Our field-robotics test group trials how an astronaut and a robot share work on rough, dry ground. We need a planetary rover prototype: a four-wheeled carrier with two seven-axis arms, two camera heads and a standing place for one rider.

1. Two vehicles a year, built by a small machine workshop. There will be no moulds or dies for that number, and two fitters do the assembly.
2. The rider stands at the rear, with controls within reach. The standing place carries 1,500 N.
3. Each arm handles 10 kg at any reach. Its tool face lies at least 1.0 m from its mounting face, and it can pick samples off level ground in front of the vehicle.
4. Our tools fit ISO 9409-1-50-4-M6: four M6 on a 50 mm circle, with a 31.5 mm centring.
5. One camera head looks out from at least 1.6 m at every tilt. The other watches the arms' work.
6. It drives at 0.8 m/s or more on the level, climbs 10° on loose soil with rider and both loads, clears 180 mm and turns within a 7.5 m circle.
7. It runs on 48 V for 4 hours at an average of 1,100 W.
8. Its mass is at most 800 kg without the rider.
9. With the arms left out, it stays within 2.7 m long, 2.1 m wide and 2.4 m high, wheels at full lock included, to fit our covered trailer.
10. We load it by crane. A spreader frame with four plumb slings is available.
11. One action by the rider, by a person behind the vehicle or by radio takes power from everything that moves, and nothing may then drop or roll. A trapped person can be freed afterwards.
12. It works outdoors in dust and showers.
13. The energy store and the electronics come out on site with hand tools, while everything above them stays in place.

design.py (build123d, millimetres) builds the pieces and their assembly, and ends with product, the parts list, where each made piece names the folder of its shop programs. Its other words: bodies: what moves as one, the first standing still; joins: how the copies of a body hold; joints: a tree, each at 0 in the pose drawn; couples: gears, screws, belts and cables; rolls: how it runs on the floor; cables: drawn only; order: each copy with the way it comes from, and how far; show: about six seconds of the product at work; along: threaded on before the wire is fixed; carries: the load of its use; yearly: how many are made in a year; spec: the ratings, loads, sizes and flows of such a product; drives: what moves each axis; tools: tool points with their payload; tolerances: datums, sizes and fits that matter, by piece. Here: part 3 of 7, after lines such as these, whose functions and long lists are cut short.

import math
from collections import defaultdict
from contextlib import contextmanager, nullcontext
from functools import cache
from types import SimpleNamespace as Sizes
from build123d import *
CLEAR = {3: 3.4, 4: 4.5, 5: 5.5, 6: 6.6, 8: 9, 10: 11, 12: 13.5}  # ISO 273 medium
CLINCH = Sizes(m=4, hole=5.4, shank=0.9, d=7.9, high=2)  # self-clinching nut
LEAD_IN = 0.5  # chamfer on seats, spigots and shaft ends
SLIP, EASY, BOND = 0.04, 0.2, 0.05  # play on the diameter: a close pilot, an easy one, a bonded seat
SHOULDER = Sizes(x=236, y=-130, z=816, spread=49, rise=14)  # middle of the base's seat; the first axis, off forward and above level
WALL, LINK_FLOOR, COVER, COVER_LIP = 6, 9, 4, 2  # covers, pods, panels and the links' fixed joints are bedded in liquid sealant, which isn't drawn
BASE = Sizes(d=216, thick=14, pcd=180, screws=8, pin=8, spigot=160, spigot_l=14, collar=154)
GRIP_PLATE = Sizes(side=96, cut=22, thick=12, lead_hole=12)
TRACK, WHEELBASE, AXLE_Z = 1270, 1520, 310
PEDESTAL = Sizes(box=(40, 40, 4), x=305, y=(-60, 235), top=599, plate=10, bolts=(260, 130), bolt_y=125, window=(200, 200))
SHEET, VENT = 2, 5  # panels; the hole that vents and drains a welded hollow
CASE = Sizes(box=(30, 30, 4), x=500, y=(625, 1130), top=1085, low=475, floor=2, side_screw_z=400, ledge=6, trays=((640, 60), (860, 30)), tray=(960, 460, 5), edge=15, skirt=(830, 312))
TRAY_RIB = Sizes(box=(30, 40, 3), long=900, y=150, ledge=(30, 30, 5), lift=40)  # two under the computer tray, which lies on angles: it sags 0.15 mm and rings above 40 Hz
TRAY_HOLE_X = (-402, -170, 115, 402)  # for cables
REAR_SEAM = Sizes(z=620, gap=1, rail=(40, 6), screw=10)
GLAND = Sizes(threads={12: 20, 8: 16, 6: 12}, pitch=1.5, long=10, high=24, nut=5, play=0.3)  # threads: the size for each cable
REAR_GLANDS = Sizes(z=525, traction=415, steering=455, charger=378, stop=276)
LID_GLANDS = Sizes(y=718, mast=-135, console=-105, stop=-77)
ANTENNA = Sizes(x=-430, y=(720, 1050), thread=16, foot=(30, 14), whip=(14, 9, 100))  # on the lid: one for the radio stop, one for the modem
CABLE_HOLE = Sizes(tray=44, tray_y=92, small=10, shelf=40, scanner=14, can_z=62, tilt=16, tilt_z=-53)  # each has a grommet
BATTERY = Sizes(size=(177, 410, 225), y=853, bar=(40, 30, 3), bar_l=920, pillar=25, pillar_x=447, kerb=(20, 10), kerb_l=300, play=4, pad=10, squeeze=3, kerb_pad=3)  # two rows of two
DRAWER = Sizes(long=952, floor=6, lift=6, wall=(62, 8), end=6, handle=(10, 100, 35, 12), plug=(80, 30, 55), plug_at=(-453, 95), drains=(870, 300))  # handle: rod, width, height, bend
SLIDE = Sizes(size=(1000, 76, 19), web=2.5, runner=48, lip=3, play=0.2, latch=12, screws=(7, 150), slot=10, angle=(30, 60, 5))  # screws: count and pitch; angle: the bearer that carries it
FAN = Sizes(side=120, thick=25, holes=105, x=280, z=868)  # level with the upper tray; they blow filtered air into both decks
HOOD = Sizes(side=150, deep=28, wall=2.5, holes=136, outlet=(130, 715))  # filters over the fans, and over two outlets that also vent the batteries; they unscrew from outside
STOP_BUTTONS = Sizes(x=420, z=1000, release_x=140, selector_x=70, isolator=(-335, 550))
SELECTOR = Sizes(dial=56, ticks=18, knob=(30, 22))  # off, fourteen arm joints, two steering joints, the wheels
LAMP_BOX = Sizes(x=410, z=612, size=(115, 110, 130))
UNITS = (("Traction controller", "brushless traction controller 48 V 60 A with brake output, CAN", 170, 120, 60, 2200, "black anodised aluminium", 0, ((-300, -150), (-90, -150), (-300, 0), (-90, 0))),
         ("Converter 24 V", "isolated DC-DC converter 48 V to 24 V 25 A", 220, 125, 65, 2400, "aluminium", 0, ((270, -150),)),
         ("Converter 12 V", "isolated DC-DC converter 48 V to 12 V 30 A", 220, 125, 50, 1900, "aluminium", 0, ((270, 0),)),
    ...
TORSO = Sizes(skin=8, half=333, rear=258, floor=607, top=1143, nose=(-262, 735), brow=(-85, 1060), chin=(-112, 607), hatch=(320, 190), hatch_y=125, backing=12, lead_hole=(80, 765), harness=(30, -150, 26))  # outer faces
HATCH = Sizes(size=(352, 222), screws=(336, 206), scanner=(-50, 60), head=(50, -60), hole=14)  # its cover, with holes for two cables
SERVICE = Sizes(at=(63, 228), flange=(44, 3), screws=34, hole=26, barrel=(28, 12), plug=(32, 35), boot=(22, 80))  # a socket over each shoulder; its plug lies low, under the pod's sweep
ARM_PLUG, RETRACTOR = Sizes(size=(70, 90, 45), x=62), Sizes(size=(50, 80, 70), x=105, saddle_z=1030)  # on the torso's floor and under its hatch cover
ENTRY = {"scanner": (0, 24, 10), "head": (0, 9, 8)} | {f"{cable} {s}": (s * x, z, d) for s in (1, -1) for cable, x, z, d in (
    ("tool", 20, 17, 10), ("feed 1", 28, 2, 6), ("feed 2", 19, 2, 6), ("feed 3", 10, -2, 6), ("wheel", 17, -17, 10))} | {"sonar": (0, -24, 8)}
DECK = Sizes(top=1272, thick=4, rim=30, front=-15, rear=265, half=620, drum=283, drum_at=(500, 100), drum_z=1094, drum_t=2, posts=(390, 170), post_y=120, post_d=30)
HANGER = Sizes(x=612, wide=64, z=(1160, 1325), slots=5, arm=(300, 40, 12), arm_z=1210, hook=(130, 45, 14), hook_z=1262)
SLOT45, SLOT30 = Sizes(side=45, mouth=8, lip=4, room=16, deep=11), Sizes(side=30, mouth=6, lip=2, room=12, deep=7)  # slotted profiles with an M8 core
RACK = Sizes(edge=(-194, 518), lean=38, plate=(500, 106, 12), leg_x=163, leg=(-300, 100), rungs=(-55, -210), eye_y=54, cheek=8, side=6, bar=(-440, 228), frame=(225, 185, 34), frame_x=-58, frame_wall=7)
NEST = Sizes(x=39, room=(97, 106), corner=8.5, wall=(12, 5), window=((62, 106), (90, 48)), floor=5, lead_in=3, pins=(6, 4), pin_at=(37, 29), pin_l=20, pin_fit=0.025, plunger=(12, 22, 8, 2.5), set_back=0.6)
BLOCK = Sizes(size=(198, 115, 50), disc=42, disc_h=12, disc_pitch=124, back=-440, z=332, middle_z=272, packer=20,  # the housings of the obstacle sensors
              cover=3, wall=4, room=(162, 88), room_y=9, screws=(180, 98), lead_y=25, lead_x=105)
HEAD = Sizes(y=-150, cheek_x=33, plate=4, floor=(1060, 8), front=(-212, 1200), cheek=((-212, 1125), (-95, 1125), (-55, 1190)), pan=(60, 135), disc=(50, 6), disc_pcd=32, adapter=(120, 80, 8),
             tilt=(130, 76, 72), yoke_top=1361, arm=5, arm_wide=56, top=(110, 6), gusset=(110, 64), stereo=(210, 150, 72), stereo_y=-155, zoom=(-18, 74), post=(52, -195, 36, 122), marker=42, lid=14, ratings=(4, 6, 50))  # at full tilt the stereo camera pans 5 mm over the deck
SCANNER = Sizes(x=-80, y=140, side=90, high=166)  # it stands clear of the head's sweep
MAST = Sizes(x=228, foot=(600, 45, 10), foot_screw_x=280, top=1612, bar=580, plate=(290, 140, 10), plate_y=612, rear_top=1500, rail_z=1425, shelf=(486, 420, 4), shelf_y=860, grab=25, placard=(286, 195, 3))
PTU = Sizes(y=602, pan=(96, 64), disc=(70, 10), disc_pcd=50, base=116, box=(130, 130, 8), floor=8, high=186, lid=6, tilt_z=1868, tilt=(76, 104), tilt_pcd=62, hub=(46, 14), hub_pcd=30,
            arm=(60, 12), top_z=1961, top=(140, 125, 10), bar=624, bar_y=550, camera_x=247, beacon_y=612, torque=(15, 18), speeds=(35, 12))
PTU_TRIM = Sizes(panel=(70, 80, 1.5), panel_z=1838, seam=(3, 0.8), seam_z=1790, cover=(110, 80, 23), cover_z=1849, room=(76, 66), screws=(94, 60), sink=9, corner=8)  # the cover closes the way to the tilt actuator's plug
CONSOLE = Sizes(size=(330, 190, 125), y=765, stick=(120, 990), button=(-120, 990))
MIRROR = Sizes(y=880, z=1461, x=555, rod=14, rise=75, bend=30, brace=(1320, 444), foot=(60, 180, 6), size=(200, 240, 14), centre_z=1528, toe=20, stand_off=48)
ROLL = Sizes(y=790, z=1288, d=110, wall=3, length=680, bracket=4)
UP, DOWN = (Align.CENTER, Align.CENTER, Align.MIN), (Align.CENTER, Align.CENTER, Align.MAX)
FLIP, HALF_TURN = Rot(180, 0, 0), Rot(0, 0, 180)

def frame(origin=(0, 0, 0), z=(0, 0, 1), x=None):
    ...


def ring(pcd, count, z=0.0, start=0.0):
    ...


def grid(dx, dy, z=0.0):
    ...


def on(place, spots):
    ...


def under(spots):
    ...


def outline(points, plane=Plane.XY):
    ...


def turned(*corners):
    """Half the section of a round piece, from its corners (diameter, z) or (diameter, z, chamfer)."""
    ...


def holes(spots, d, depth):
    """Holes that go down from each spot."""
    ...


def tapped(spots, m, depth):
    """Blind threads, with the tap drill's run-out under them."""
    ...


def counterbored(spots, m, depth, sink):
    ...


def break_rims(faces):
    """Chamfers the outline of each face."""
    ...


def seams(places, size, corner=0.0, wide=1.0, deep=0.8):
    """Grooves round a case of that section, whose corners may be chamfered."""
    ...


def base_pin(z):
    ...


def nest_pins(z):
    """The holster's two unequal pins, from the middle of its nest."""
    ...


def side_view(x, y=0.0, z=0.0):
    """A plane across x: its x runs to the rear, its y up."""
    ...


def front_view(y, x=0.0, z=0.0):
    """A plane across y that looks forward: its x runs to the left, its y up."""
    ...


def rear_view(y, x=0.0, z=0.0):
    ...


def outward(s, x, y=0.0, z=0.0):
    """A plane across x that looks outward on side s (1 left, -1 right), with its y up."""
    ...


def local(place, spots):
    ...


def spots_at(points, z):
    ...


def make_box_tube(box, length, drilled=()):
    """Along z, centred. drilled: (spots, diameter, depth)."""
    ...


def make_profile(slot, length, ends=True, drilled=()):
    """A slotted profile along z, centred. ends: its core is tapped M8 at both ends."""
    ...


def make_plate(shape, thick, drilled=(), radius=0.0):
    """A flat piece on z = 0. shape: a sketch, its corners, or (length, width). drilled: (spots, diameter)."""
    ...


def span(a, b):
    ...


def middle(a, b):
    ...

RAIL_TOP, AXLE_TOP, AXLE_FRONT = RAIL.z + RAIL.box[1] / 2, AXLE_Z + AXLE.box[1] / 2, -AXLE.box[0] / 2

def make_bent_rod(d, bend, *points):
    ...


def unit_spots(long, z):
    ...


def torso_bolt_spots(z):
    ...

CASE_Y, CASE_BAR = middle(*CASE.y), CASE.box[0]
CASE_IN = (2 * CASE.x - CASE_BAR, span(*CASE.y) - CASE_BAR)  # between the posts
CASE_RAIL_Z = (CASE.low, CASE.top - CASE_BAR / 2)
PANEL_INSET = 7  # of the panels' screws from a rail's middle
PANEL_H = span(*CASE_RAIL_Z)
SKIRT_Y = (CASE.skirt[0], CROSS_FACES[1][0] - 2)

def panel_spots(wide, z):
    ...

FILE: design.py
def make_door_rail():
    """The lower side rail, which is unscrewed to let the battery drawer out."""
    half, long = CASE_BAR / 2, CASE_IN[1]
    places = [(k * PANEL_INSET, e * 0.4 * long) for k in (-1, 1) for e in (-1, 1)] + [(-PANEL_INSET, CASE_Y - y) for y in (SKIRT_Y[0] + 30, SKIRT_Y[1] - 80)]
    with BuildPart() as rail:
        Box(CASE_BAR, CASE_BAR, long)
        tapped([frame((s * half, y, z), (s, 0, 0)) for s in (-1, 1) for y, z in places], 4, 8)
        tapped([Pos(0, -PANEL_INSET, long / 2), Pos(0, -PANEL_INSET, -long / 2) * FLIP], 6, 17)
    return rail.part


WELL_END = (CASE_IN[0], CASE.low - CASE_BAR / 2 - RAIL_TOP)  # the sheets that close the battery well under the cross rails
WELL_SIDE_Y, WELL_SIDE_Z = (CASE.y[0] - CASE_BAR / 2, SKIRT_Y[0] - 0.5), (RAIL_TOP + 0.5, CASE.low - 1)


def well_side_spots(z):
    return [Pos(y - middle(*WELL_SIDE_Y), high - middle(*WELL_SIDE_Z), z) for y, high in ((CASE.y[0], CASE.side_screw_z), (CASE_Y - 0.4 * CASE_IN[1], CASE.low - PANEL_INSET))]


def make_well_side():
    return make_plate((span(*WELL_SIDE_Y), span(*WELL_SIDE_Z)), SHEET, [(well_side_spots(0), CLEAR[4])], 2)


def make_side_panel():
    return make_plate((span(*CASE.y), PANEL_H), SHEET, [(panel_spots(CASE_IN[1], 0), CLEAR[4])], 2)


def skirt_spots(z):
    return [Pos(y - middle(*SKIRT_Y), CASE.low - PANEL_INSET - middle(CASE.skirt[1], CASE.low - 1), z) for y in (SKIRT_Y[0] + 30, SKIRT_Y[1] - 80)]


def make_skirt():
    """Its rear end is notched over the cross member."""
    half, top, rear = span(*SKIRT_Y) / 2, (CASE.low - 1 - CASE.skirt[1]) / 2, CASE.y[1] + CASE_BAR / 2 - middle(*SKIRT_Y)
    notch = RAIL_TOP + 8 - CASE.skirt[1] - top
    return make_plate(((-half, -top), (half, -top), (half, notch), (rear, notch), (rear, top), (-half, top)), SHEET, [(skirt_spots(0), CLEAR[4])], 2)


PANEL_Z = middle(*CASE_RAIL_Z)


def lamp_spots(z):
    return [Pos(k * 35, 0, z) for k in (-1, 1)]


def make_front_panel():
    lamps = [spot for s in (-1, 1) for spot in on(Pos(s * LAMP_BOX.x, LAMP_BOX.z - PANEL_Z), lamp_spots(0))]
    leads = [Pos(s * LAMP_BOX.x, LAMP_BOX.z - PANEL_Z) for s in (-1, 1)]
    return make_plate((2 * CASE.x, PANEL_H), SHEET, [(panel_spots(CASE_IN[0], 0), CLEAR[4]), (lamps, CLEAR[5]), (leads, CABLE_HOLE.small), ([Pos(0, TORSO.lead_hole[1] - PANEL_Z)], TORSO.lead_hole[0])], 2)


def make_lamp_box():
    with BuildPart() as box:
        Box(*LAMP_BOX.size, align=UP)
        fillet(box.edges().filter_by(Axis.Z), 8)
        with Locations((0, 0, LAMP_BOX.size[2])):
            Box(LAMP_BOX.size[0] - 14, LAMP_BOX.size[1] - 14, 4, mode=Mode.SUBTRACT)
        holes(under(lamp_spots(0)), 5, 12)
    return box.part


def make_lamp_window():
    with BuildPart() as window:
        Box(LAMP_BOX.size[0] - 14, LAMP_BOX.size[1] - 14, 3, align=UP)
    return window.part


def fan_places():
    return [Pos(s * FAN.x, FAN.z - PANEL_Z) for s in (-1, 1)]


def hood_places():
    return fan_places() + [Pos(s * HOOD.outlet[0], HOOD.outlet[1] - PANEL_Z) for s in (-1, 1)]


DOOR_SWITCHES = (("Stop button", STOP_BUTTONS.x), ("Stop button", -STOP_BUTTONS.x), ("Release button", STOP_BUTTONS.release_x), ("Release selector", STOP_BUTTONS.selector_x))
REAR_LEADS = [(d, s * x) for d, x in ((12, REAR_GLANDS.traction), (6, REAR_GLANDS.steering)) for s in (1, -1)] + [(8, REAR_GLANDS.charger), (6, REAR_GLANDS.stop)]
LID_LEADS = ((8, LID_GLANDS.mast), (8, LID_GLANDS.console), (6, LID_GLANDS.stop))


def on_rear(x, z):
    """A place on the case's rear, as the door and the panel under it have it."""
    return Pos(-x, z - PANEL_Z)


def rear_spots(way, z):
    """The screws of the door (way 1) or of the panel under it (-1)."""
    heights = (way * (PANEL_H / 2 - PANEL_INSET), REAR_SEAM.z + way * REAR_SEAM.screw - PANEL_Z)
    return [Pos(k * 0.4 * CASE_IN[0], high, z) for k in (-1, 1) for high in heights]


def rear_outline(way):
    edge, seam = way * PANEL_H / 2, REAR_SEAM.z + way * REAR_SEAM.gap / 2 - PANEL_Z
    with BuildSketch() as shape:
        with Locations((0, middle(edge, seam))):
            RectangleRounded(2 * CASE.x, span(edge, seam), 2)
    return shape.sketch


def make_middle_rail():
    return make_plate((CASE_IN[0], REAR_SEAM.rail[0]), REAR_SEAM.rail[1], [(grid(0.8 * CASE_IN[0], 2 * REAR_SEAM.screw), 4)])


def make_gland_panel():
    glands = [([on_rear(x, REAR_GLANDS.z)], GLAND.threads[d] + GLAND.play) for d, x in REAR_LEADS]
    return make_plate(rear_outline(-1), SHEET, [(rear_spots(-1, 0), CLEAR[4]), ([on_rear(*STOP_BUTTONS.isolator)], 22.3), *glands])


def make_rear_panel():
    """The door."""
    with BuildSketch() as shape:
        add(rear_outline(1))
        with Locations(*hood_places()):
            with GridLocations(1, 14, 1, 7):
                SlotOverall(84, 8, mode=Mode.SUBTRACT)
    fans = [spot for place in fan_places() for spot in on(place, grid(FAN.holes, FAN.holes))]
    hoods = [spot for place in hood_places() for spot in on(place, grid(HOOD.holes, HOOD.holes))]
    return make_plate(shape.sketch, SHEET, [(rear_spots(1, 0) + fans, CLEAR[4]), (hoods, CLINCH.hole), ([on_rear(x, STOP_BUTTONS.z) for _, x in DOOR_SWITCHES], 22.3)])


def make_fan_frame():
    with BuildPart() as case:
        Box(FAN.side, FAN.side, FAN.thick, align=UP)
        fillet(case.edges().filter_by(Axis.Z), 6)
        Hole(FAN.side / 2 - 2)
        Cylinder(21, 3, align=UP)
        for turn in (0, 90):
            Box(FAN.side - 2, 4, 3, align=UP, rotation=(0, 0, turn))
        holes(grid(FAN.holes, FAN.holes, FAN.thick), 4, FAN.thick)
    return case.part


def make_fan_rotor():
    with BuildPart() as rotor:
        with Locations((0, 0, 3)):
            Cylinder(21, FAN.thick - 4, align=UP)
        with Locations(*[Rot(0, 0, 360 * k / 7) * Pos(37, 0, 14) * Rot(35, 0, 0) for k in range(7)]):
            Box(38, 26, 1.5)
    return rotor.part


def make_hood():
    """Air passes the slots in its underside and the mat behind them."""
    room = HOOD.side - 2 * HOOD.wall
    with BuildPart() as hood:
        Box(HOOD.side, HOOD.side, HOOD.deep, align=UP)
        chamfer(hood.faces().sort_by(Axis.Z)[-1].edges(), 2)
        Box(room, room, HOOD.deep - HOOD.wall, align=UP, mode=Mode.SUBTRACT)
        with Locations(*grid(HOOD.holes, HOOD.holes)):
            Box(12, 12, HOOD.deep - HOOD.wall, align=UP)
        with Locations(*[(k * 30, -HOOD.side / 2, HOOD.deep / 2) for k in (-1.5, -0.5, 0.5, 1.5)]):
            Box(26, 3 * HOOD.wall, HOOD.deep - 8, mode=Mode.SUBTRACT)
        holes(grid(HOOD.holes, HOOD.holes, HOOD.deep), CLEAR[4], HOOD.deep)
    return hood.part


def make_filter_mat():
    with BuildPart() as mat:
        with Locations((0, HOOD.wall - HOOD.side / 2, 0.5)):
            Box(HOOD.holes - 12, 12, HOOD.deep - HOOD.wall - 0.5, align=(Align.CENTER, Align.MIN, Align.MIN))
    return mat.part


def make_cable_entry(wall, way):
    """A rubber membrane, pierced for each cable. way: 1 in the case's front panel, -1 in the torso's back."""
    hole = TORSO.lead_hole[0]
    with BuildPart() as entry:
        revolve(turned((0, -wall - 1), (hole + EASY, -wall - 1, 0.7), (hole + EASY, 0), (hole + 6, 0), (hole + 6, 2, 0.7), (0, 2)), Axis.Z)
        for name, (x, z, d) in ENTRY.items():
            if way > 0 or not name.startswith(("wheel", "sonar")):
                holes([Pos(x, z, 2)], d, wall + 3)
    return entry.part


def make_panel_switch(head):
    """For a 22.3 mm hole: a mushroom, or the isolator's handle, over the panel and the contacts under it."""
    with BuildPart() as switch:
        revolve(turned((0, -46), (21.8, -46, 1), (21.8, -13), (22, -13), (22, 0), (29, 0), (29, 12, 1), (20, 12), (20, 22), (head, 22), (head, 34, 3), (0, 38)), Axis.Z)
    return switch.part


def make_selector():
    """For a 22.3 mm hole: a pointer over a dial with a tick for each position."""
    knob, high = SELECTOR.knob
    with BuildPart() as switch:
        revolve(turned((0, -46), (21.8, -46, 1), (21.8, -13), (22, -13), (22, 0), (SELECTOR.dial, 0), (SELECTOR.dial, 3, 1), (knob, 3), (knob, high / 2, 1), (0, high / 2)), Axis.Z)
        with Locations((0, 3, 3)):
            Box(8, knob + 6, high - 3, align=UP)
        with Locations(*[Rot(0, 0, 360 * k / SELECTOR.ticks) * Pos(0, SELECTOR.dial / 2 - 4, 3) for k in range(SELECTOR.ticks)]):
            Box(1, 4, 0.3, align=DOWN, mode=Mode.SUBTRACT)
    return switch.part


def make_antenna():
    (foot, foot_h), (root, tip, high), stud = ANTENNA.foot, ANTENNA.whip, ANTENNA.thread
    with BuildPart() as antenna:
        revolve(turned((0, -GLAND.long), (stud, -GLAND.long, 1), (stud, 0), (foot, 0), (foot, foot_h, 4), (root, foot_h), (tip, high, 2), (0, high)), Axis.Z)
    return antenna.part


def lid_spots(z):
    return grid(2 * (CASE.x - PANEL_INSET), 0.6 * CASE_IN[1], z)


def mast_screw_spots(z):
    return [Pos(s * MAST.foot_screw_x, y, z) for y in CASE.y for s in (1, -1)]


def make_case_lid():
    """It covers rails and posts; the mast stands on it."""
    leads = [([Pos(x, LID_GLANDS.y - CASE_Y)], GLAND.threads[d] + GLAND.play) for d, x in LID_LEADS] + [([Pos(ANTENNA.x, y - CASE_Y) for y in ANTENNA.y], ANTENNA.thread + GLAND.play)]
    return make_plate((2 * CASE.x + CASE_BAR, span(*CASE.y) + CASE_BAR), SHEET, [(lid_spots(0), CLEAR[4]), (on(Pos(0, -CASE_Y), mast_screw_spots(0)), CLEAR[8]), *leads], 2)


LEDGE_LONG, LEDGE_SCREW = span(*CASE.y) + CASE_BAR, (12, 170)  # the screws from a ledge's inner edge, and from its middle


def tray_spots(level, z):
    return grid(CASE_IN[0] - 2 * (CASE.trays[level][1] - LEDGE_SCREW[0]), 2 * LEDGE_SCREW[1], z)


def make_lower_ledge():
    wide = CASE.trays[0][1]
    return make_plate((wide, LEDGE_LONG), CASE.ledge, [([Pos(LEDGE_SCREW[0] - wide / 2, k * LEDGE_SCREW[1]) for k in (-1, 1)], 6)])


def make_upper_ledge():
    """The tray lies on the face z = 0."""
    return make_angle(TRAY_RIB.ledge, LEDGE_LONG, (under([Pos(k * LEDGE_SCREW[1], CASE.trays[1][1] - LEDGE_SCREW[0]) for k in (-1, 1)]), 6))


def make_tray(level):
    spots = [spot for _, _, long, *_, tray, places in UNITS if tray == level for place in places for spot in on(Pos(*place), unit_spots(long, 0))]
    return make_plate(CASE.tray[:2], CASE.tray[2], [(spots, 5), (tray_spots(level, 0), CLEAR[6]), ([Pos(x, CABLE_HOLE.tray_y) for x in TRAY_HOLE_X], CABLE_HOLE.tray)], 8)


PILLAR_H = BATTERY.size[2] + BATTERY.pad - BATTERY.squeeze
BATTERY_Z = RAIL_TOP + DRAWER.lift + DRAWER.floor
DRAWER_IN = 2 * BATTERY.size[0] + BATTERY.play
DRAWER_WIDE = DRAWER_IN + 2 * DRAWER.wall[1]
SLIDE_Y, SLIDE_Z = DRAWER_WIDE / 2 + SLIDE.size[2], DRAWER.lift + SLIDE.size[1] / 2  # the bearers' faces from the drawer's middle; the slides' middle over the frame
BEARER_LONG = CASE_IN[0] - 1
BATTERY_PLUG_AT = Pos(*DRAWER.plug_at) * Rot(0, 0, 90)


def pillar_spots(z):
    return [Pos(s * BATTERY.pillar_x, 0, z) for s in (-1, 1)]


def slide_spots(z):
    count, pitch = SLIDE.screws
    return [Pos((k - (count - 1) / 2) * pitch, 0, z) for k in range(count)]


def slide_slots(top):
    """Through a rail's web; they take up the scatter of the threads' pitch."""
    with BuildSketch(Plane.XY.offset(top)) as slots:
        with Locations(*slide_spots(0)):
            SlotOverall(SLIDE.slot, CLEAR[6])
    extrude(slots.sketch, -SLIDE.web, mode=Mode.SUBTRACT)


def make_angle(section, length, drilled):
    """Along x, with its corner on the axis, one leg along y and one along z. drilled: spots and diameter."""
    wide, high, wall = section
    with BuildPart() as angle:
        extrude(outline(((0, 0), (wide, 0), (wide, wall), (wall, wall), (wall, high), (0, high)), Plane.YZ), length / 2, both=True)
        holes(*drilled, wall)
    return angle.part


def make_slide_bearer():
    """The two are welded against a spacer, which keeps the slides parallel."""
    return make_angle(SLIDE.angle, BEARER_LONG, (on(front_view(0, 0, SLIDE_Z), slide_spots(0)), 6))


def runner_section(grow):
    half, top, low = SLIDE.runner / 2 + grow, SLIDE.size[2], SLIDE.size[2] / 2 - SLIDE.lip - grow
    side = ((half, top), (half, low + SLIDE.lip + 2 * grow), (half + SLIDE.lip, low + SLIDE.lip + 2 * grow), (half + SLIDE.lip, low))
    return outline(side + tuple((-y, z) for y, z in side[::-1]), Plane.YZ)

def make_slide():
    """The fixed rail, on z = 0; it runs out along x."""
    long, high, thick = SLIDE.size
    with BuildPart() as rail:
        Box(long, high, thick - SLIDE.web, align=UP)
        with Locations((SLIDE.latch, 0, 0)):
            add(extrude(runner_section(SLIDE.play), long / 2, both=True, mode=Mode.PRIVATE), mode=Mode.SUBTRACT)
        with Locations((SLIDE.latch, 0, SLIDE.web)):
            Box(long, SLIDE.runner, thick, align=UP, mode=Mode.SUBTRACT)
        slide_slots(SLIDE.web)
    return rail.part


def make_slide_runner():
    """The lever at its outer end lifts the latch."""
    long, _, thick = SLIDE.size
    with BuildPart() as runner:
        extrude(runner_section(0), long / 2 - SLIDE.latch, both=True)
        Box(long, SLIDE.runner - 2 * SLIDE.web, thick - SLIDE.web, align=UP, mode=Mode.SUBTRACT)
        with Locations((long / 2 - SLIDE.latch, 0, thick)):
            Box(4 * SLIDE.latch, SLIDE.runner / 2, 2 * SLIDE.web, align=DOWN)
        slide_slots(thick)
    return runner.part


def make_battery_floor():
    """It lies between the slides' bearers, and beyond their ends it reaches from post to post."""
    with BuildSketch() as shape:
        with Locations((0, CASE_Y - BATTERY.y)):
            Rectangle(2 * CASE.x + CASE_BAR - 1, CASE_IN[1] - 1)
        Rectangle(BEARER_LONG + 1, 2 * CASE_IN[1], mode=Mode.SUBTRACT)
        Rectangle(BEARER_LONG + 1, 2 * SLIDE_Y)
    return make_plate(shape.sketch, CASE.floor, [(grid(*DRAWER.drains), VENT)])


def make_drawer():
    return make_plate((DRAWER.long, DRAWER_WIDE), DRAWER.floor, [(on(BATTERY_PLUG_AT, unit_spots(DRAWER.plug[0], 0)), 5)])


def make_drawer_side():
    """Its lower edge lies on y = 0."""
    with BuildSketch() as shape:
        Rectangle(DRAWER.long, DRAWER.wall[0], align=(Align.CENTER, Align.MIN))
    return make_plate(shape.sketch, DRAWER.wall[1], [(on(Pos(0, RAIL_TOP + SLIDE_Z - BATTERY_Z), slide_spots(0)), 6)])


def handle_spots(z):
    return [Pos(k * DRAWER.handle[1] / 2, 0, z) for k in (-1, 1)]


def make_drawer_end():
    return make_plate((DRAWER_IN, DRAWER.wall[0]), DRAWER.end, [(handle_spots(0), 6)])


def make_handle():
    rod, wide, high, bend = DRAWER.handle
    top = high - rod / 2
    with BuildPart() as handle:
        add(make_bent_rod(rod, bend, (-wide / 2, 0, 0), (-wide / 2, 0, top), (wide / 2, 0, top), (wide / 2, 0, 0)))
        holes(under(handle_spots(0)), 5, 10)
    return handle.part


def make_kerb():
    return make_plate((BATTERY.kerb_l, BATTERY.kerb[0]), BATTERY.kerb[1])


def make_battery():
    wide, long, high = BATTERY.size
    with BuildPart() as battery:
        Box(wide, long, high, align=UP)
        fillet(battery.edges().filter_by(Axis.Z), 8)
        with Locations((0, long / 2 - 40, high), (0, 40 - long / 2, high)):
            Cylinder(10, 12, align=UP)
    return battery.part


def make_battery_bar():
    return make_box_tube(BATTERY.bar, BATTERY.bar_l, [(local(side_view(0), pillar_spots(BATTERY.bar[1] / 2)), CLEAR[8], BATTERY.bar[1])])


# ================================================================ torso
def shoulder_frame(s):
    spread, rise = math.radians(SHOULDER.spread), math.radians(SHOULDER.rise)
    axis = Vector(s * math.sin(spread) * math.cos(rise), -math.cos(spread) * math.cos(rise), math.sin(rise))
    return frame((s * SHOULDER.x, SHOULDER.y, SHOULDER.z), axis, Vector(0, 0, 1).cross(axis))


def slope(low, high):
    return frame((0, *low), (0, low[1] - high[1], high[0] - low[0]), (1, 0, 0))


FACETS = {name: place * Pos(0, 0, -TORSO.skin) for name, place in {  # each facet's inner face, looking outward
    "Left shoulder plate": shoulder_frame(1), "Right shoulder plate": shoulder_frame(-1), "Torso front": slope(TORSO.nose, TORSO.brow), "Torso chin": slope(TORSO.chin, TORSO.nose),
    "Torso side": side_view(TORSO.half), "Torso other side": outward(-1, TORSO.half), "Torso back": rear_view(TORSO.rear), "Torso top": Pos(0, 0, TORSO.top), "Torso floor": Pos(0, 0, PEDESTAL.top + PEDESTAL.plate) * FLIP}.items()}


@cache
def torso_room():
    with BuildPart() as room:
        Box(4 * TORSO.half, 4 * TORSO.half, 3 * TORSO.top)
        for place in FACETS.values():
            split(bisect_by=Plane(place), keep=Keep.BOTTOM)
    return room.part


def facet_outline(name):
    """The plates meet at their inner edges, which leaves a vee for each weld."""
    plane = Plane(FACETS[name])
    face = min(torso_room().faces(), key=lambda f: abs(plane.to_local_coords(f.center()).Z))
    corners = [plane.to_local_coords(Vector(v)) for v in face.vertices()]
    centre = plane.to_local_coords(face.center())
    return outline([(p.X, p.Y) for p in sorted(corners, key=lambda p: math.atan2(p.Y - centre.Y, p.X - centre.X))])


def make_facet(name, drilled=(), window=None):
    with BuildSketch() as shape:
        add(facet_outline(name))
        if window:
            with Locations(window[0]):
                RectangleRounded(*window[1], 20, mode=Mode.SUBTRACT)
    return make_plate(shape.sketch, TORSO.skin, drilled)


def service_place(s):
    return Pos(s * SERVICE.at[0], SERVICE.at[1])


def service_spots(z):
    """The flange stands on its corner."""
    return on(Rot(0, 0, 45), grid(SERVICE.screws, SERVICE.screws, z))


def make_shoulder_plate(name):
    (x, y, d), s = TORSO.harness, 1 if "Left" in name else -1
    socket = [([service_place(s)], SERVICE.hole), (on(service_place(s), service_spots(0)), 3)]
    return make_facet(name, [([Pos()], BASE.spigot + 0.4), (ring(BASE.pcd, BASE.screws, 0, 22.5), CLEAR[8]), (base_pin(0), BASE.pin), ([Pos(s * x, y)], d), *socket])


def make_service_socket():
    (side, thick), (d, high) = SERVICE.flange, SERVICE.barrel
    with BuildPart() as socket:
        with BuildSketch():
            RectangleRounded(side, side, 4, rotation=45)
        extrude(amount=thick)
        revolve(turned((0, -high), (SERVICE.hole - 1, -high, 1), (SERVICE.hole - 1, 0), (d, 0), (d, high + 6, 1), (0, high + 6)), Axis.Z)
        holes(service_spots(thick), CLEAR[3], thick)
    return socket.part


def make_service_plug():
    """Its boot points down."""
    (d, high), (boot, long), (barrel, low) = SERVICE.plug, SERVICE.boot, SERVICE.barrel
    with BuildPart() as plug:
        revolve(turned((0, low), (d, low, 1), (d, high, 3), (0, high)), Axis.Z)
        with Locations(front_view(0, 0, middle(low, high))):
            Cone(boot / 2, boot / 2 - 2, long, align=UP)
        holes([Pos(0, 0, low) * FLIP], barrel, 6)
    return plug.part


def make_backing_ring():
    with BuildSketch() as shape:
        Circle(BASE.pcd / 2 + 10.5)
    return make_plate(shape.sketch, TORSO.backing, [([Pos()], BASE.spigot + 2), (ring(BASE.pcd, BASE.screws, 0, 22.5), 8)])


def arm_plug_place(s):
    return Pos(s * ARM_PLUG.x, PEDESTAL.bolt_y, PEDESTAL.top + PEDESTAL.plate + TORSO.skin) * Rot(0, 0, 90)


def make_torso_floor():
    floor, plugs = FACETS["Torso floor"], [spot for s in (-1, 1) for spot in on(arm_plug_place(s), unit_spots(ARM_PLUG.size[0], 0))]
    return make_facet("Torso floor", [(local(floor, torso_bolt_spots(0)), CLEAR[10]), (local(floor, plugs), 5), (local(floor, [Pos(0, PEDESTAL.bolt_y)]), 4)])  # the last is a drain


def make_torso_back():
    return make_facet("Torso back", [([Pos(0, TORSO.lead_hole[1])], TORSO.lead_hole[0])])


def make_torso_top():
    return make_facet("Torso top", [(on(Pos(0, TORSO.hatch_y), hatch_spots(0)), 4)], ((0, TORSO.hatch_y), TORSO.hatch))


def hatch_spots(z):
    return grid(*HATCH.screws, z) + [Pos(0, k * HATCH.screws[1] / 2, z) for k in (-1, 1)]


def retractor_spots(z):
    return [Pos(0, k * 25, z) for k in (-1, 1)]


def make_hatch_cover():
    retractors = [spot for s in (-1, 1) for spot in on(Pos(s * RETRACTOR.x, 0), retractor_spots(0))]
    return make_plate(HATCH.size, SHEET, [(hatch_spots(0), CLEAR[4]), (retractors, CLEAR[5]), (spots_at((HATCH.scanner, HATCH.head), 0), HATCH.hole)], 8)


def make_retractor():
    """A spring reel; its cord draws the slack of an arm's harness up into the torso."""
    with BuildPart() as reel:
        Box(*RETRACTOR.size, align=DOWN)
        fillet(reel.edges().filter_by(Axis.X).group_by(Axis.Z)[0], 35)
        holes(retractor_spots(0), 5, 12)
    return reel.part


# ================================================================ deck
DECK_UNDER, DECK_RIM = DECK.top - DECK.thick, DECK.rim - DECK.thick
SCANNER_AT = Pos(SCANNER.x, SCANNER.y, DECK.top)


def deck_post_spots(z):
    return on(Pos(0, DECK.post_y), grid(*DECK.posts, z))


def scanner_spots(z):
    return [Pos(k * 30, 0, z) for k in (-1, 1)]


def make_pillar(d, high):
    with BuildPart() as post:
        Cylinder(d / 2, high, align=UP)
        tapped([Pos(0, 0, high)], 8, 22)
    return post.part


def make_deck_top(broken=True):
    x, y = DECK.drum_at
    with BuildSketch() as shape:
        with Locations((0, middle(DECK.front, DECK.rear))):
            Rectangle(2 * x, span(DECK.front, DECK.rear))
        with Locations((0, middle(y, DECK.rear))):
            Rectangle(2 * DECK.half, span(y, DECK.rear))
        with Locations((x, y), (-x, y)):
            Circle(DECK.drum / 2)
    with BuildPart() as deck:
        add(make_plate(shape.sketch, DECK.thick, [(deck_post_spots(0), CLEAR[8]), (on(SCANNER_AT, scanner_spots(0)), CLEAR[5]), ([SCANNER_AT], CABLE_HOLE.scanner)]))
        if broken:
            break_rims(deck.faces().filter_by(Plane.XY))
    return deck.part


DECK_FRONT_HALF = math.floor(DECK.drum_at[0] - math.sqrt((DECK.drum / 2) ** 2 - (DECK.drum_at[1] - DECK.front - DECK.thick) ** 2))
DECK_END_Y = math.ceil(DECK.drum_at[1] + math.sqrt((DECK.drum / 2) ** 2 - (DECK.half - DECK.thick - DECK.drum_at[0]) ** 2))


def make_drum():
    with BuildPart() as drum:
        Cylinder(DECK.drum / 2, DECK_UNDER - DECK.drum_z - DECK.drum_t, align=UP)
        Hole(DECK.drum / 2 - DECK.drum_t)
    return drum.part


def make_disc(d, thick, vent=0):
    with BuildSketch() as shape:
        Circle(d / 2)
    return make_plate(shape.sketch, thick, [([Pos()], vent)] if vent else [])


def make_hanger_plate():
    high = span(*HANGER.z)
    with BuildSketch() as shape:
        RectangleRounded(HANGER.wide, high, 6)
        with Locations(*[(0, high / 2 - 11 - 13 * k) for k in range(HANGER.slots)]):
            SlotOverall(HANGER.wide - 16, 8, mode=Mode.SUBTRACT)
    return make_plate(shape.sketch, DECK.thick)


def make_hanger_arm():
    long, wide, thick = HANGER.arm
    with BuildSketch() as shape:
        RectangleRounded(long, wide, 6, align=(Align.MIN, Align.CENTER))
        with Locations((long, 0)):
            SlotOverall(200, 14, mode=Mode.SUBTRACT)
    return make_plate(shape.sketch, thick)


def make_hanger_hook():
    long, high, wide = HANGER.hook
    foot = HANGER.arm_z + HANGER.arm[2] - HANGER.hook_z
    return make_plate(((0, foot), (2 * wide, foot), (2 * wide, 0), (long, 0), (long, wide), (0, wide)), HANGER.arm[2])


# ================================================================ tool rack
RACK_AT = Pos(0, *RACK.edge) * Rot(90 - RACK.lean, 0, 0)  # on the rack plate's lower front edge: y runs up the slope, z out of it
RACK_FACE = -RACK.plate[2]  # the legs' front
RACK_MID = RACK_FACE - SLOT45.side / 2
LEG_IN, LEG_OUT = RACK.leg_x - SLOT45.side / 2, RACK.leg_x + SLOT45.side / 2
LEG_SCREWS = Sizes(plate=(18, 90), cheek=(-130, -15, 40), side=(-284, -246))


def leg_point(along):
    """Where the legs' centre line lies, seen from the side."""
    point = (RACK_AT * Pos(0, along, RACK_MID)).position
    return point.Y, point.Z


def make_rack_leg():
    half, mid = SLOT45.side / 2, middle(*RACK.leg)
    across = lambda places: [side_view(half, 0, mid - y) for y in places]
    front = [frame((0, half, mid - y), (0, 1, 0)) for y in LEG_SCREWS.plate]
    return make_profile(SLOT45, span(*RACK.leg), False, [(across(LEG_SCREWS.cheek + LEG_SCREWS.side), 6, SLOT45.side), (across(RACK.rungs), CLEAR[8], SLOT45.side), (front, 6, SLOT45.side),
                                                         ([frame((0, half, mid - RACK.eye_y), (0, 1, 0))], 13, 5)])


def rack_plate_spots(z):
    return [Pos(s * RACK.leg_x, y, z) for s in (-1, 1) for y in LEG_SCREWS.plate]


def make_rack_plate():
    wide, high, thick = RACK.plate
    return make_plate(((-wide / 2, 0), (wide / 2, 0), (wide / 2, high), (-wide / 2, high)), thick, [(rack_plate_spots(0), CLEAR[6]), ([Pos(s * RACK.leg_x, RACK.eye_y) for s in (-1, 1)], 12)], 4)


def make_rack_cheek():
    """Welded to the axle, and notched round the upper rung."""
    edge = lambda y, z: tuple((RACK_AT * Pos(0, y, z)).position)[1:]
    low, _, high = LEG_SCREWS.cheek
    rung0, rung1, back = RACK.rungs[0] - 24, RACK.rungs[0] + 24, RACK_FACE - SLOT45.side - 2
    corners = ((AXLE_FRONT, AXLE_Z - 30), (AXLE_FRONT, edge(high + 16, back)[1]), edge(high + 16, RACK_FACE - 5), edge(rung1, RACK_FACE - 5), edge(rung1, back), edge(rung0, back), edge(rung0, RACK_FACE - 5),
               edge(low - 18, RACK_FACE - 5), edge(low - 18, back))
    return make_plate(corners, RACK.cheek, [(spots_at([leg_point(y) for y in LEG_SCREWS.cheek], 0), CLEAR[6])])


BLOCK_ENDS = [(BLOCK.back - BLOCK.size[2] / 2, BLOCK.z + k * 35) for k in (-1, 1)]


def make_rack_side():
    points = [leg_point(y) for y in LEG_SCREWS.side] + BLOCK_ENDS + [RACK.bar]
    with BuildSketch() as shape:
        with BuildLine():
            for point in points:
                CenterArc(point, 18, 0, 360)
        make_hull()
    return make_plate(shape.sketch, RACK.side, [(spots_at(points[:-1], 0), CLEAR[6]), (spots_at(points[-1:], 0), CLEAR[8])])


def make_rack_rung():
    spots = [frame((0, SLOT45.side / 2, s * x), (0, 1, 0)) for s in (-1, 1) for x in FRAME_SCREW_X]
    return make_profile(SLOT45, 2 * LEG_IN, True, [(spots, 5, SLOT45.side)])


FRAME_SCREW_X, PACKER_X = (25, 100), 40


def make_rack_bar():
    return make_profile(SLOT45, 2 * LEG_OUT, True, [([side_view(SLOT45.side / 2, 0, s * PACKER_X) for s in (-1, 1)], CLEAR[6], SLOT45.side)])


def frame_spots(z):
    return [Pos(x - RACK.frame_x, y - middle(*RACK.rungs), z) for x in (-FRAME_SCREW_X[1], FRAME_SCREW_X[0]) for y in RACK.rungs]


def plunger_spots():
    """On the nest's side walls, looking in; the balls bear on the upper edge of a parked plate."""
    _, _, ball, stroke = NEST.plunger
    across = (NEST.room[0] - GRIP_PLATE.side) / 2 + NEST.set_back + ball / 2 - stroke
    z = NEST.floor + GRIP_PLATE.thick + round(math.sqrt((ball / 2) ** 2 - across ** 2))
    return [frame((NEST.x + s * NEST.room[0] / 2, 0, z), (-s, 0, 0)) for s in (-1, 1)]


def make_tool_holster(lead=NEST.lead_in):
    """The open frame in the rack's middle, in which a tool is parked."""
    wide, high, deep = RACK.frame
    wall, nest_from, nest_wide = RACK.frame_wall, NEST.x - NEST.room[0] / 2 - NEST.wall[0], NEST.room[1] + 2 * NEST.wall[1]
    with BuildPart() as holster:
        Box(wide, high, deep, align=UP)
        with BuildSketch(Plane.XY.offset(NEST.floor)):
            Rectangle(wide - 2 * wall, high - 2 * wall)
            with Locations((nest_from, 0)):
                Rectangle(wide, nest_wide, align=(Align.MIN, Align.CENTER), mode=Mode.SUBTRACT)
            fillet(vertices(), 8.5)
            with Locations((NEST.x, 0)):
                RectangleRounded(*NEST.room, NEST.corner)
        extrude(amount=deep, mode=Mode.SUBTRACT)
        if lead:
            chamfer(min(holster.faces().sort_by(Axis.Z)[-1].inner_wires(), key=lambda wire: wire.length).edges(), lead)
        with BuildSketch():
            with Locations((-62, 0)):
                RectangleRounded(70, 112, 8.5)
            with Locations((NEST.x, 0)):
                for window in NEST.window:
                    RectangleRounded(*window, 5.5)
        extrude(amount=NEST.floor, mode=Mode.SUBTRACT)
        holes(frame_spots(NEST.floor), CLEAR[5], NEST.floor)
        for d, spot in nest_pins(NEST.floor):
            holes([Pos(NEST.x, 0) * spot], d, NEST.floor)
        holes(plunger_spots(), NEST.plunger[0], NEST.plunger[1] + 3)
        holes([outward(-1, wide / 2, 0, plunger_spots()[0].position.Z)], CLEAR[NEST.plunger[0]], wall)  # tap and screwdriver reach the inner plunger through it
    return holster.part


def make_nest_pin(d):
    with BuildPart() as pin:
        revolve(turned((0, 0), (d + NEST.pin_fit, 0, 0.1 * d), (d + NEST.pin_fit, NEST.pin_l - 7), (1, NEST.pin_l), (0, NEST.pin_l)), Axis.Z)
    return pin.part


def make_plunger():
    m, long, ball, stroke = NEST.plunger
    with BuildPart() as plunger:
        revolve(turned((0, -long), (m, -long, 1), (m, 0, 1), (0, 0)), Axis.Z)
        with Locations((0, 0, stroke - ball / 2)):
            Sphere(ball / 2)
        with Locations((0, 0, -long)):
            Box(2, m, 2.5, align=UP, mode=Mode.SUBTRACT)
    return plunger.part


def sonar_spots(z):
    return [Pos(s * BLOCK.disc_pitch / 2, 0, z) for s in (-1, 1)]


def packer_spots():
    return [Pos(s * PACKER_X, RACK.bar[1] - BLOCK.middle_z) for s in (-1, 1)]


def make_rack_block():
    """The housing of two obstacle sensors, open at the back."""
    wide, high, deep = BLOCK.size
    with BuildPart() as block:
        with Locations((0, 0, BLOCK.cover)):
            Box(wide, high, deep - BLOCK.cover, align=UP)
        with BuildSketch():
            with Locations((0, BLOCK.room_y)):
                RectangleRounded(*BLOCK.room, 10.5)
        extrude(amount=deep - BLOCK.wall, mode=Mode.SUBTRACT)
        holes(sonar_spots(deep), 22.5, BLOCK.wall)
        tapped([frame((s * wide / 2, z - BLOCK.z, BLOCK.back - y), (s, 0, 0)) for s in (-1, 1) for y, z in BLOCK_ENDS], 6, 12)
        tapped(under(on(Pos(0, 0, BLOCK.cover), packer_spots())), 6, 16)
        tapped(under(grid(*BLOCK.screws, BLOCK.cover)), 4, 9)
    return block.part


def make_block_cover():
    return make_plate(BLOCK.size[:2], BLOCK.cover, [(grid(*BLOCK.screws), CLEAR[4]), (packer_spots(), CLEAR[6]), ([Pos(0, BLOCK.lead_y)], CABLE_HOLE.small)], 1)


def make_sonar():
    """For a 22.5 mm hole; its membrane lies within a raised rim."""
    d, high = BLOCK.disc, BLOCK.disc_h
    with BuildPart() as sonar:
        revolve(turned((0, -26), (21.8, -26, 1), (21.8, -13), (22, -13), (22, 0), (d, 0), (d, high, 1), (d - 7, high), (d - 7, high - 1.5), (0, high - 1.5)), Axis.Z)
    return sonar.part


def make_packer():
    return make_plate((2 * PACKER_X + 50, SLOT45.side), BLOCK.packer, [([Pos(s * PACKER_X, 0) for s in (-1, 1)], CLEAR[6])])


# ================================================================ front head
HEAD_FLOOR = sum(HEAD.floor)
HEAD_PAN_Z = HEAD_FLOOR + HEAD.pan[1] + HEAD.disc[1]
HEAD_TILT_Z = HEAD_PAN_Z + HEAD.adapter[2] + HEAD.tilt[2] / 2
YOKE_X = HEAD.tilt[0] / 2 + HEAD.disc[1]
STEREO_Z = HEAD.yoke_top + HEAD.top[1]


def brow_y(z):
    (y0, z0), (y1, z1) = TORSO.nose, TORSO.brow
    return y0 + (z - z0) * (y1 - y0) / (z1 - z0)


def make_head_cheek():
    low, top = HEAD.floor[0], HEAD.cheek[-1][1]
    return make_plate(((HEAD.front[0], low), (brow_y(low), low), (brow_y(top), top), *HEAD.cheek[::-1]), HEAD.plate)


def make_head_floor():
    return make_plate((2 * HEAD.cheek_x, 2 * (HEAD.y - HEAD.front[0])), HEAD.floor[1], [(grid(44, 44), CLEAR[5])])


def make_servo_output(d, thick, pcd, m, stem):
    with BuildPart() as disc:
        revolve(turned((0, -stem), (d / 2, -stem), (d / 2, 0.3), (d, 0.3), (d, thick, LEAD_IN), (0, thick)), Axis.Z)
        holes(ring(pcd, 4, thick, 45), m, thick - 0.3)
    return disc.part


def make_head_pan_case():
    side, high = HEAD.pan
    with BuildPart() as case:
        Box(side, side, high, align=DOWN)
        chamfer(case.edges().filter_by(Axis.Z), 3)
        seams([Pos(0, 0, -HEAD.lid)], (side, side), 3)
        holes([outward(s, side / 2, k * (side / 2 - 9), z) for s in (-1, 1) for k in (-1, 1) for z in (-2 * HEAD.lid, -4.5 * HEAD.lid)], 5, 1)  # its own sunk screws
        holes([Pos()], HEAD.disc[0] / 2 + 0.1, 20.1)
        holes(under(grid(44, 44, -high)), 5, 12)
    return case.part


def make_head_adapter():
    long, wide, thick = HEAD.adapter
    with BuildPart() as plate:
        add(make_plate((long, wide), thick, [(grid(long - 22, wide - 30), CLEAR[5])], 4))
        counterbored(ring(HEAD.disc_pcd, 4, thick, 45), 4, thick, 4.5)
    return plate.part


def tilt_foot_spots():
    return on(front_view(-HEAD.tilt[2] / 2), grid(HEAD.adapter[1] - 30, HEAD.adapter[0] - 22))


def make_head_tilt_case():
    """About its axis, which lies along z."""
    long, wide, high = HEAD.tilt
    with BuildPart() as case:
        Box(wide, high, long)
        chamfer(case.edges().filter_by(Axis.Z), 3)
        seams([Pos(0, 0, z) for z in (HEAD.lid - long / 2, 0, long / 2 - HEAD.lid)], (wide, high), 3)
        holes(grid(wide - 14, high - 14, long / 2) + under(grid(wide - 14, high - 14, -long / 2)), 5, 1)  # its own sunk screws
        Hole(12.55)
        holes(tilt_foot_spots(), 5, 12)
    return case.part


def tilt_hub_spots():
    return ring(HEAD.disc_pcd + 4, 4, YOKE_X, 45) + under(ring(HEAD.disc_pcd + 4, 4, -YOKE_X, 45))


def make_head_tilt_shaft():
    d, thick = HEAD.disc
    with BuildPart() as shaft:
        revolve(turned((0, -YOKE_X), (d, -YOKE_X), (d, thick - 0.3 - YOKE_X), (25, thick - 0.3 - YOKE_X), (25, YOKE_X - thick + 0.3), (d, YOKE_X - thick + 0.3), (d, YOKE_X), (0, YOKE_X)), Axis.Z)
        holes(tilt_hub_spots(), 4, thick - 0.3)
    return shaft.part


def make_yoke_arm(wide, rise, thick, pcd, m):
    with BuildSketch() as shape:
        Circle(wide / 2)
        Rectangle(wide, rise, align=(Align.CENTER, Align.MIN))
    return make_plate(shape.sketch, thick, [(ring(pcd, 4, 0, 45), CLEAR[m])])


def stereo_spots(z):
    return grid(100, 40, z)


def make_yoke_top():
    return make_plate((2 * (YOKE_X + HEAD.arm), HEAD.top[0]), HEAD.top[1], [(stereo_spots(0), CLEAR[5])])


def make_yoke_gusset():
    wide, high = HEAD.gusset
    return make_plate(((-wide / 2, high / 2), (-wide / 2, 16 - high / 2), (16 - wide / 2, -high / 2), (wide / 2 - 16, -high / 2), (wide / 2, 16 - high / 2), (wide / 2, high / 2)), HEAD.arm, [([Pos(s * 28, 4) for s in (-1, 1)], 26)])


def zoom_spots(z):
    return [Pos(HEAD.zoom[0] + k * 32, 30, z) for k in (-1, 1)]


def post_spot(z):
    return Pos(HEAD.post[0], HEAD.post[1] - HEAD.stereo_y, z)


def make_stereo_camera():
    wide, long, high = HEAD.stereo
    with BuildPart() as camera:
        with BuildSketch(Plane.XZ):
            with Locations((0, high / 2)):
                Rectangle(wide, high)
            chamfer(vertices(), 14)
        extrude(amount=long / 2, both=True)
        with BuildSketch(Plane.XZ.offset(long / 2)):
            with Locations((0, high / 2)):
                RectangleRounded(wide - 24, high - 22, 10)
        extrude(amount=-5, mode=Mode.SUBTRACT)
        holes([front_view(5 - long / 2, s * 60, high / 2) for s in (-1, 1)], 32, 8)
        holes([front_view(-long / 2, k * 22, z) for k in range(-4, 5) for z in (5.5, high - 5.5)] + [front_view(-long / 2, s * (wide / 2 - 6), high / 2 + k * 16) for s in (-1, 1) for k in (-1, 0, 1)], 5, 2)
        seams([front_view(s * (long / 2 - HEAD.lid), 0, high / 2) for s in (-1, 1)], (wide, high), 14)
        holes(under(on(Pos(0, HEAD.y - HEAD.stereo_y), stereo_spots(0))), 5, 12)
        holes(zoom_spots(high), 4, 10)
        holes([post_spot(high)], 8, 16)
    return camera.part


def make_zoom_camera():
    x, d = HEAD.zoom
    with BuildPart() as camera:
        with BuildSketch(Plane.XY):
            Polygon((0, -78), (d / 2 - 8, -78), (d / 2 - 6, -88), (d / 2, -88), (d / 2, -25), (22, -15), (22, 60), (9, 60), (9, 95), (0, 95), align=None)
        revolve(axis=Axis.Y)
        with Locations((0, 30, -d / 2 - 9)):
            Box(78, 24, 4, align=UP)
            Box(24, 24, d / 2, align=UP)
        holes(on(Pos(-x, 0, -d / 2 - 9), zoom_spots(4)), CLEAR[4], 4)
    return camera.part


def make_marker_post():
    d, high = HEAD.post[2:]
    with BuildPart() as post:
        revolve(turned((0, -12), (8, -12, 1), (8, -3), (6, -3), (6, 0), (d, 0), (d, high, 1), (0, high)), Axis.Z)
    return post.part


def make_marker():
    with BuildPart() as cube:
        Box(HEAD.marker, HEAD.marker, HEAD.marker, align=UP)
        fillet(cube.edges(), 6)
    return cube.part


def make_scanner():
    with BuildPart() as scanner:
        Box(SCANNER.side, SCANNER.side, SCANNER.high, align=UP)
        fillet(scanner.edges().filter_by(Axis.Z), 12)
        holes(under(scanner_spots(0)), 5, 12)
    return scanner.part


def make_scanner_cap():
    with BuildPart() as cap:
        with BuildSketch():
            RectangleRounded(SCANNER.side + 4, SCANNER.side + 4, 14)
        extrude(amount=12)
        chamfer(cap.faces().sort_by(Axis.Z)[-1].edges(), 7)
    return cap.part


# ================================================================ mast and rider's place
MAST_FOOT = CASE.top + SHEET + MAST.foot[2]
MAST_PLATE_Z = MAST.top + SLOT30.side
PTU_Z = MAST_PLATE_Z + MAST.plate[2]
PTU_PAN_Z = PTU_Z + PTU.pan[1] + PTU.disc[1]
PTU_ARM_X = PTU.box[0] / 2 - PTU.box[2] + PTU.hub[1]
ROLL_SCREW_Z = (ROLL.z - 25, ROLL.z + 25)
RAIL_LONG = span(*CASE.y) - SLOT45.side
GRAB_Z = MAST.rear_top - 25


def make_mast_foot():
    with BuildPart() as foot:
        add(make_plate(MAST.foot[:2], MAST.foot[2], [([Pos(s * MAST.foot_screw_x, 0) for s in (-1, 1)], CLEAR[8])], 4))
        counterbored([Pos(s * MAST.x, 0) * FLIP for s in (-1, 1)], 8, MAST.foot[2], 5)
    return foot.part


def make_mast_post(top, across):
    """across: heights and sizes of the holes along x."""
    mid = middle(MAST_FOOT, top)
    drilled = [([front_view(-SLOT45.side / 2, 0, MAST.rail_z - mid)], CLEAR[8], SLOT45.side)] + [([side_view(SLOT45.side / 2, 0, z - mid)], d, SLOT45.side) for z, d in across]
    return make_profile(SLOT45, top - MAST_FOOT, True, drilled)


def top_spots(places):
    """On the upper face of a 30 mm profile that lies level."""
    return [frame((0, SLOT30.side / 2, z), (0, 1, 0)) for z in places]


def make_mast_bar():
    return make_profile(SLOT30, MAST.bar, False, [(top_spots((-MAST.x, MAST.x)), CLEAR[8], SLOT30.side), (top_spots((-120, 120)), 6, SLOT30.side)])


def ptu_base_spots(z):
    return grid(PTU.base - 16, PTU.base - 16, z)


def placard_spots(y):
    return [front_view(y, s * (MAST.placard[0] / 2 - 14), MAST.plate[2] / 2) for s in (-1, 1)]


def make_mast_plate():
    with BuildPart() as plate:
        add(make_plate(MAST.plate[:2], MAST.plate[2], [([Pos(s * 120, CASE.y[0] - MAST.plate_y) for s in (-1, 1)], CLEAR[6]), (on(Pos(0, PTU.y - MAST.plate_y), ptu_base_spots(0)), 6)]))
        tapped(placard_spots(-MAST.plate[1] / 2), 4, 10)
    return plate.part


def make_placard():
    wide, high, thick = MAST.placard
    return make_plate((wide, high), thick, [([Pos(s * (wide / 2 - 14), high / 2 - 8) for s in (-1, 1)], CLEAR[4])], 2)


def make_side_rail():
    across = [side_view(SLOT30.side / 2, 0, middle(*CASE.y) - MIRROR.y + k * 18) for k in (-1, 1)]
    return make_profile(SLOT30, RAIL_LONG, True, [(top_spots([middle(*CASE.y) - MAST.shelf_y + k * 170 for k in (-1, 1)]), 5, SLOT30.side), (across, 5, SLOT30.side)])


def make_grab_bar():
    long = 2 * MAST.x - SLOT45.side
    with BuildPart() as bar:
        Cylinder(MAST.grab / 2, long)
        tapped([Pos(0, 0, long / 2), Pos(0, 0, -long / 2) * FLIP], 8, 20)
    return bar.part


def console_spots(z):
    return grid(CONSOLE.size[0] - 60, CONSOLE.size[1] - 60, z)


def make_console_shelf():
    here = Pos(0, -MAST.shelf_y)
    return make_plate(MAST.shelf[:2], MAST.shelf[2], [(grid(2 * MAST.x, 340) + on(here * Pos(0, CONSOLE.y), console_spots(0)), CLEAR[5]), (on(here, spots_at((CONSOLE.stick, CONSOLE.button), 0)), 22.3), ([here * Pos(0, CONSOLE.y)], CABLE_HOLE.shelf)], 8)


def make_console():
    wide, long, high = CONSOLE.size
    with BuildPart() as console:
        with BuildSketch(Plane.YZ):
            Polygon((-long / 2, 0), (long / 2, 0), (long / 2, 40), (-long / 2 + 50, high), (-long / 2, high), align=None)
        extrude(amount=wide / 2, both=True)
        chamfer(console.edges(), 3)
        holes(under(console_spots(0)), 5, 12)
    return console.part


def make_joystick():
    with BuildPart() as stick:
        revolve(turned((0, -46), (21.8, -46, 1), (21.8, -13), (22, -13), (22, 0), (52, 0), (52, 5), (18, 30), (10, 34), (10, 55), (28, 62), (30, 105, 7), (0, 108)), Axis.Z)
    return stick.part


def make_ptu_pan_case():
    d, high = PTU.pan
    with BuildPart() as case:
        Cylinder(d / 2, high, align=DOWN)
        chamfer(case.edges().group_by(Axis.Z)[-1], 4)
        with BuildSketch(Plane.XY.offset(-high)):
            RectangleRounded(PTU.base, PTU.base, 8)
        extrude(amount=8)
        holes([Pos()], PTU.disc[0] / 2 + 0.1, 20.1)
        holes(ptu_base_spots(8 - high), CLEAR[6], 8)
    return case.part


def ptu_lid_spots(z):
    reach = PTU.box[0] - PTU.box[2]
    return grid(reach, reach, z)


def make_ptu_floor():
    """The cables of the pan actuator's slip ring come up through its middle."""
    return make_plate(PTU.box[:2], PTU.floor, [(ring(PTU.disc_pcd, 4, 0, 45), CLEAR[5]), ([Pos()], 22)])


PTU_BOX_Z = PTU_PAN_Z + PTU.floor + PTU.high / 2


PTU_PANEL_AT, PTU_COVER_AT = front_view(-PTU.box[1] / 2, 0, PTU_TRIM.panel_z - PTU_BOX_Z), rear_view(PTU.box[1] / 2, 0, PTU_TRIM.cover_z - PTU_BOX_Z)


def make_ptu_housing():
    wall, seat, trim = PTU.box[2], side_view(PTU.box[0] / 2, 0, PTU.tilt_z - PTU_BOX_Z), PTU_TRIM
    with BuildPart() as housing:
        add(make_box_tube(PTU.box, PTU.high))
        holes([seat], PTU.hub[0] + 2, wall)
        counterbored(on(seat, ring(PTU.tilt_pcd, 4, 0, 45)), 4, wall, 4.5)
        for place, size, deep in ((PTU_PANEL_AT, trim.panel[:2], trim.panel[2]), (PTU_COVER_AT, trim.room, wall)):
            with BuildSketch(Plane(place)):
                RectangleRounded(*size, trim.corner)
            extrude(amount=-deep, mode=Mode.SUBTRACT)
        seams([Pos(0, 0, trim.seam_z - PTU_BOX_Z)], PTU.box[:2], 0, *trim.seam)
        holes(on(PTU_COVER_AT, grid(*trim.screws)), 4, wall)
        holes([rear_view(PTU.box[1] / 2, 0, CABLE_HOLE.tilt_z)], CABLE_HOLE.tilt, wall)
        tapped(ptu_lid_spots(PTU.high / 2), 4, 10)
    return housing.part


def make_ptu_cover():
    trim, (wide, high, deep) = PTU_TRIM, PTU_TRIM.cover
    with BuildPart() as cover:
        with BuildSketch():
            RectangleRounded(wide, high, trim.corner)
        extrude(amount=deep)
        with BuildSketch():
            RectangleRounded(*trim.room, trim.corner)
        extrude(amount=deep - COVER, mode=Mode.SUBTRACT)
        counterbored(grid(*trim.screws, deep), 4, deep, trim.sink)
    return cover.part


def make_ptu_tilt_case():
    d, long = PTU.tilt
    with BuildPart() as case:
        Cylinder(d / 2, long - PTU.hub[1], align=DOWN)
        holes([Pos()], PTU.hub[0] / 2 + 0.1, 20.1)
        holes(ring(PTU.tilt_pcd, 4, 0, 45), 4, 12)
    return case.part


PTU_TOP_AT = Pos(PTU_ARM_X + PTU.arm[1] - PTU.top[0] / 2, PTU.y - 5, PTU.top_z)


def make_ptu_top():
    bar = [Pos(s * 40, PTU.bar_y) for s in (-1, 1)]
    return make_plate(PTU.top[:2], PTU.top[2], [(local(PTU_TOP_AT, bar + [Pos(0, PTU.beacon_y)]), CLEAR[6])], 3)


def make_camera_bar():
    return make_profile(SLOT30, PTU.bar, False, [(top_spots((-40, 40)), 6, SLOT30.side), (top_spots([s * PTU.camera_x + k * 13 for s in (-1, 1) for k in (-1, 1)]), CLEAR[3], SLOT30.side)])


def make_camera_body():
    with BuildPart() as camera:
        Box(44, 62, 42, align=UP)
        chamfer(camera.edges().filter_by(Axis.Y), 3)
        holes(under([Pos(k * 13, 0) for k in (-1, 1)]), 3, 8)
    return camera.part


def make_camera_lens():
    """C-mount."""
    with BuildPart() as lens:
        revolve(turned((0, 0), (30, 0), (30, 10), (36, 10), (36, 26), (33, 26), (33, 38), (39, 38), (39, 62), (33, 62), (30, 56), (0, 56)), Axis.Z)
    return lens.part


def make_beacon_base():
    with BuildPart() as base:
        revolve(turned((0, 0), (48, 0), (48, 40), (58, 44), (58, 52), (0, 52)), Axis.Z)
        holes([FLIP], 6, 14)
    return base.part


def make_beacon_lens():
    with BuildPart() as lens:
        revolve(turned((52, 0), (56, 0), (48, 40, 6), (0, 40), (0, 38), (44, 38, 5)), Axis.Z)
    return lens.part


STALK_X = MAST.x + SLOT30.side / 2 + MIRROR.foot[2]
MIRROR_FOOT_Z = MIRROR.z + 20 - MIRROR.foot[1] / 2


def mirror_foot_spots(z):
    return [Pos(k * 18, MAST.rail_z - MIRROR_FOOT_Z, z) for k in (-1, 1)]


def make_mirror_foot():
    return make_plate(MIRROR.foot[:2], MIRROR.foot[2], [(mirror_foot_spots(0), CLEAR[5])], 5)


def make_mirror_stalk():
    reach = MIRROR.x - STALK_X
    return make_bent_rod(MIRROR.rod, MIRROR.bend, (0, 0, 0), (reach, 0, 0), (reach, 0, MIRROR.rise))


BRACE_RUN, BRACE_RISE = MIRROR.brace[1] - STALK_X, MIRROR.z - MIRROR.rod / 2 - MIRROR.brace[0]
BRACE_ANGLE, BRACE_LONG = math.degrees(math.atan2(BRACE_RISE, BRACE_RUN)), math.hypot(BRACE_RUN, BRACE_RISE)
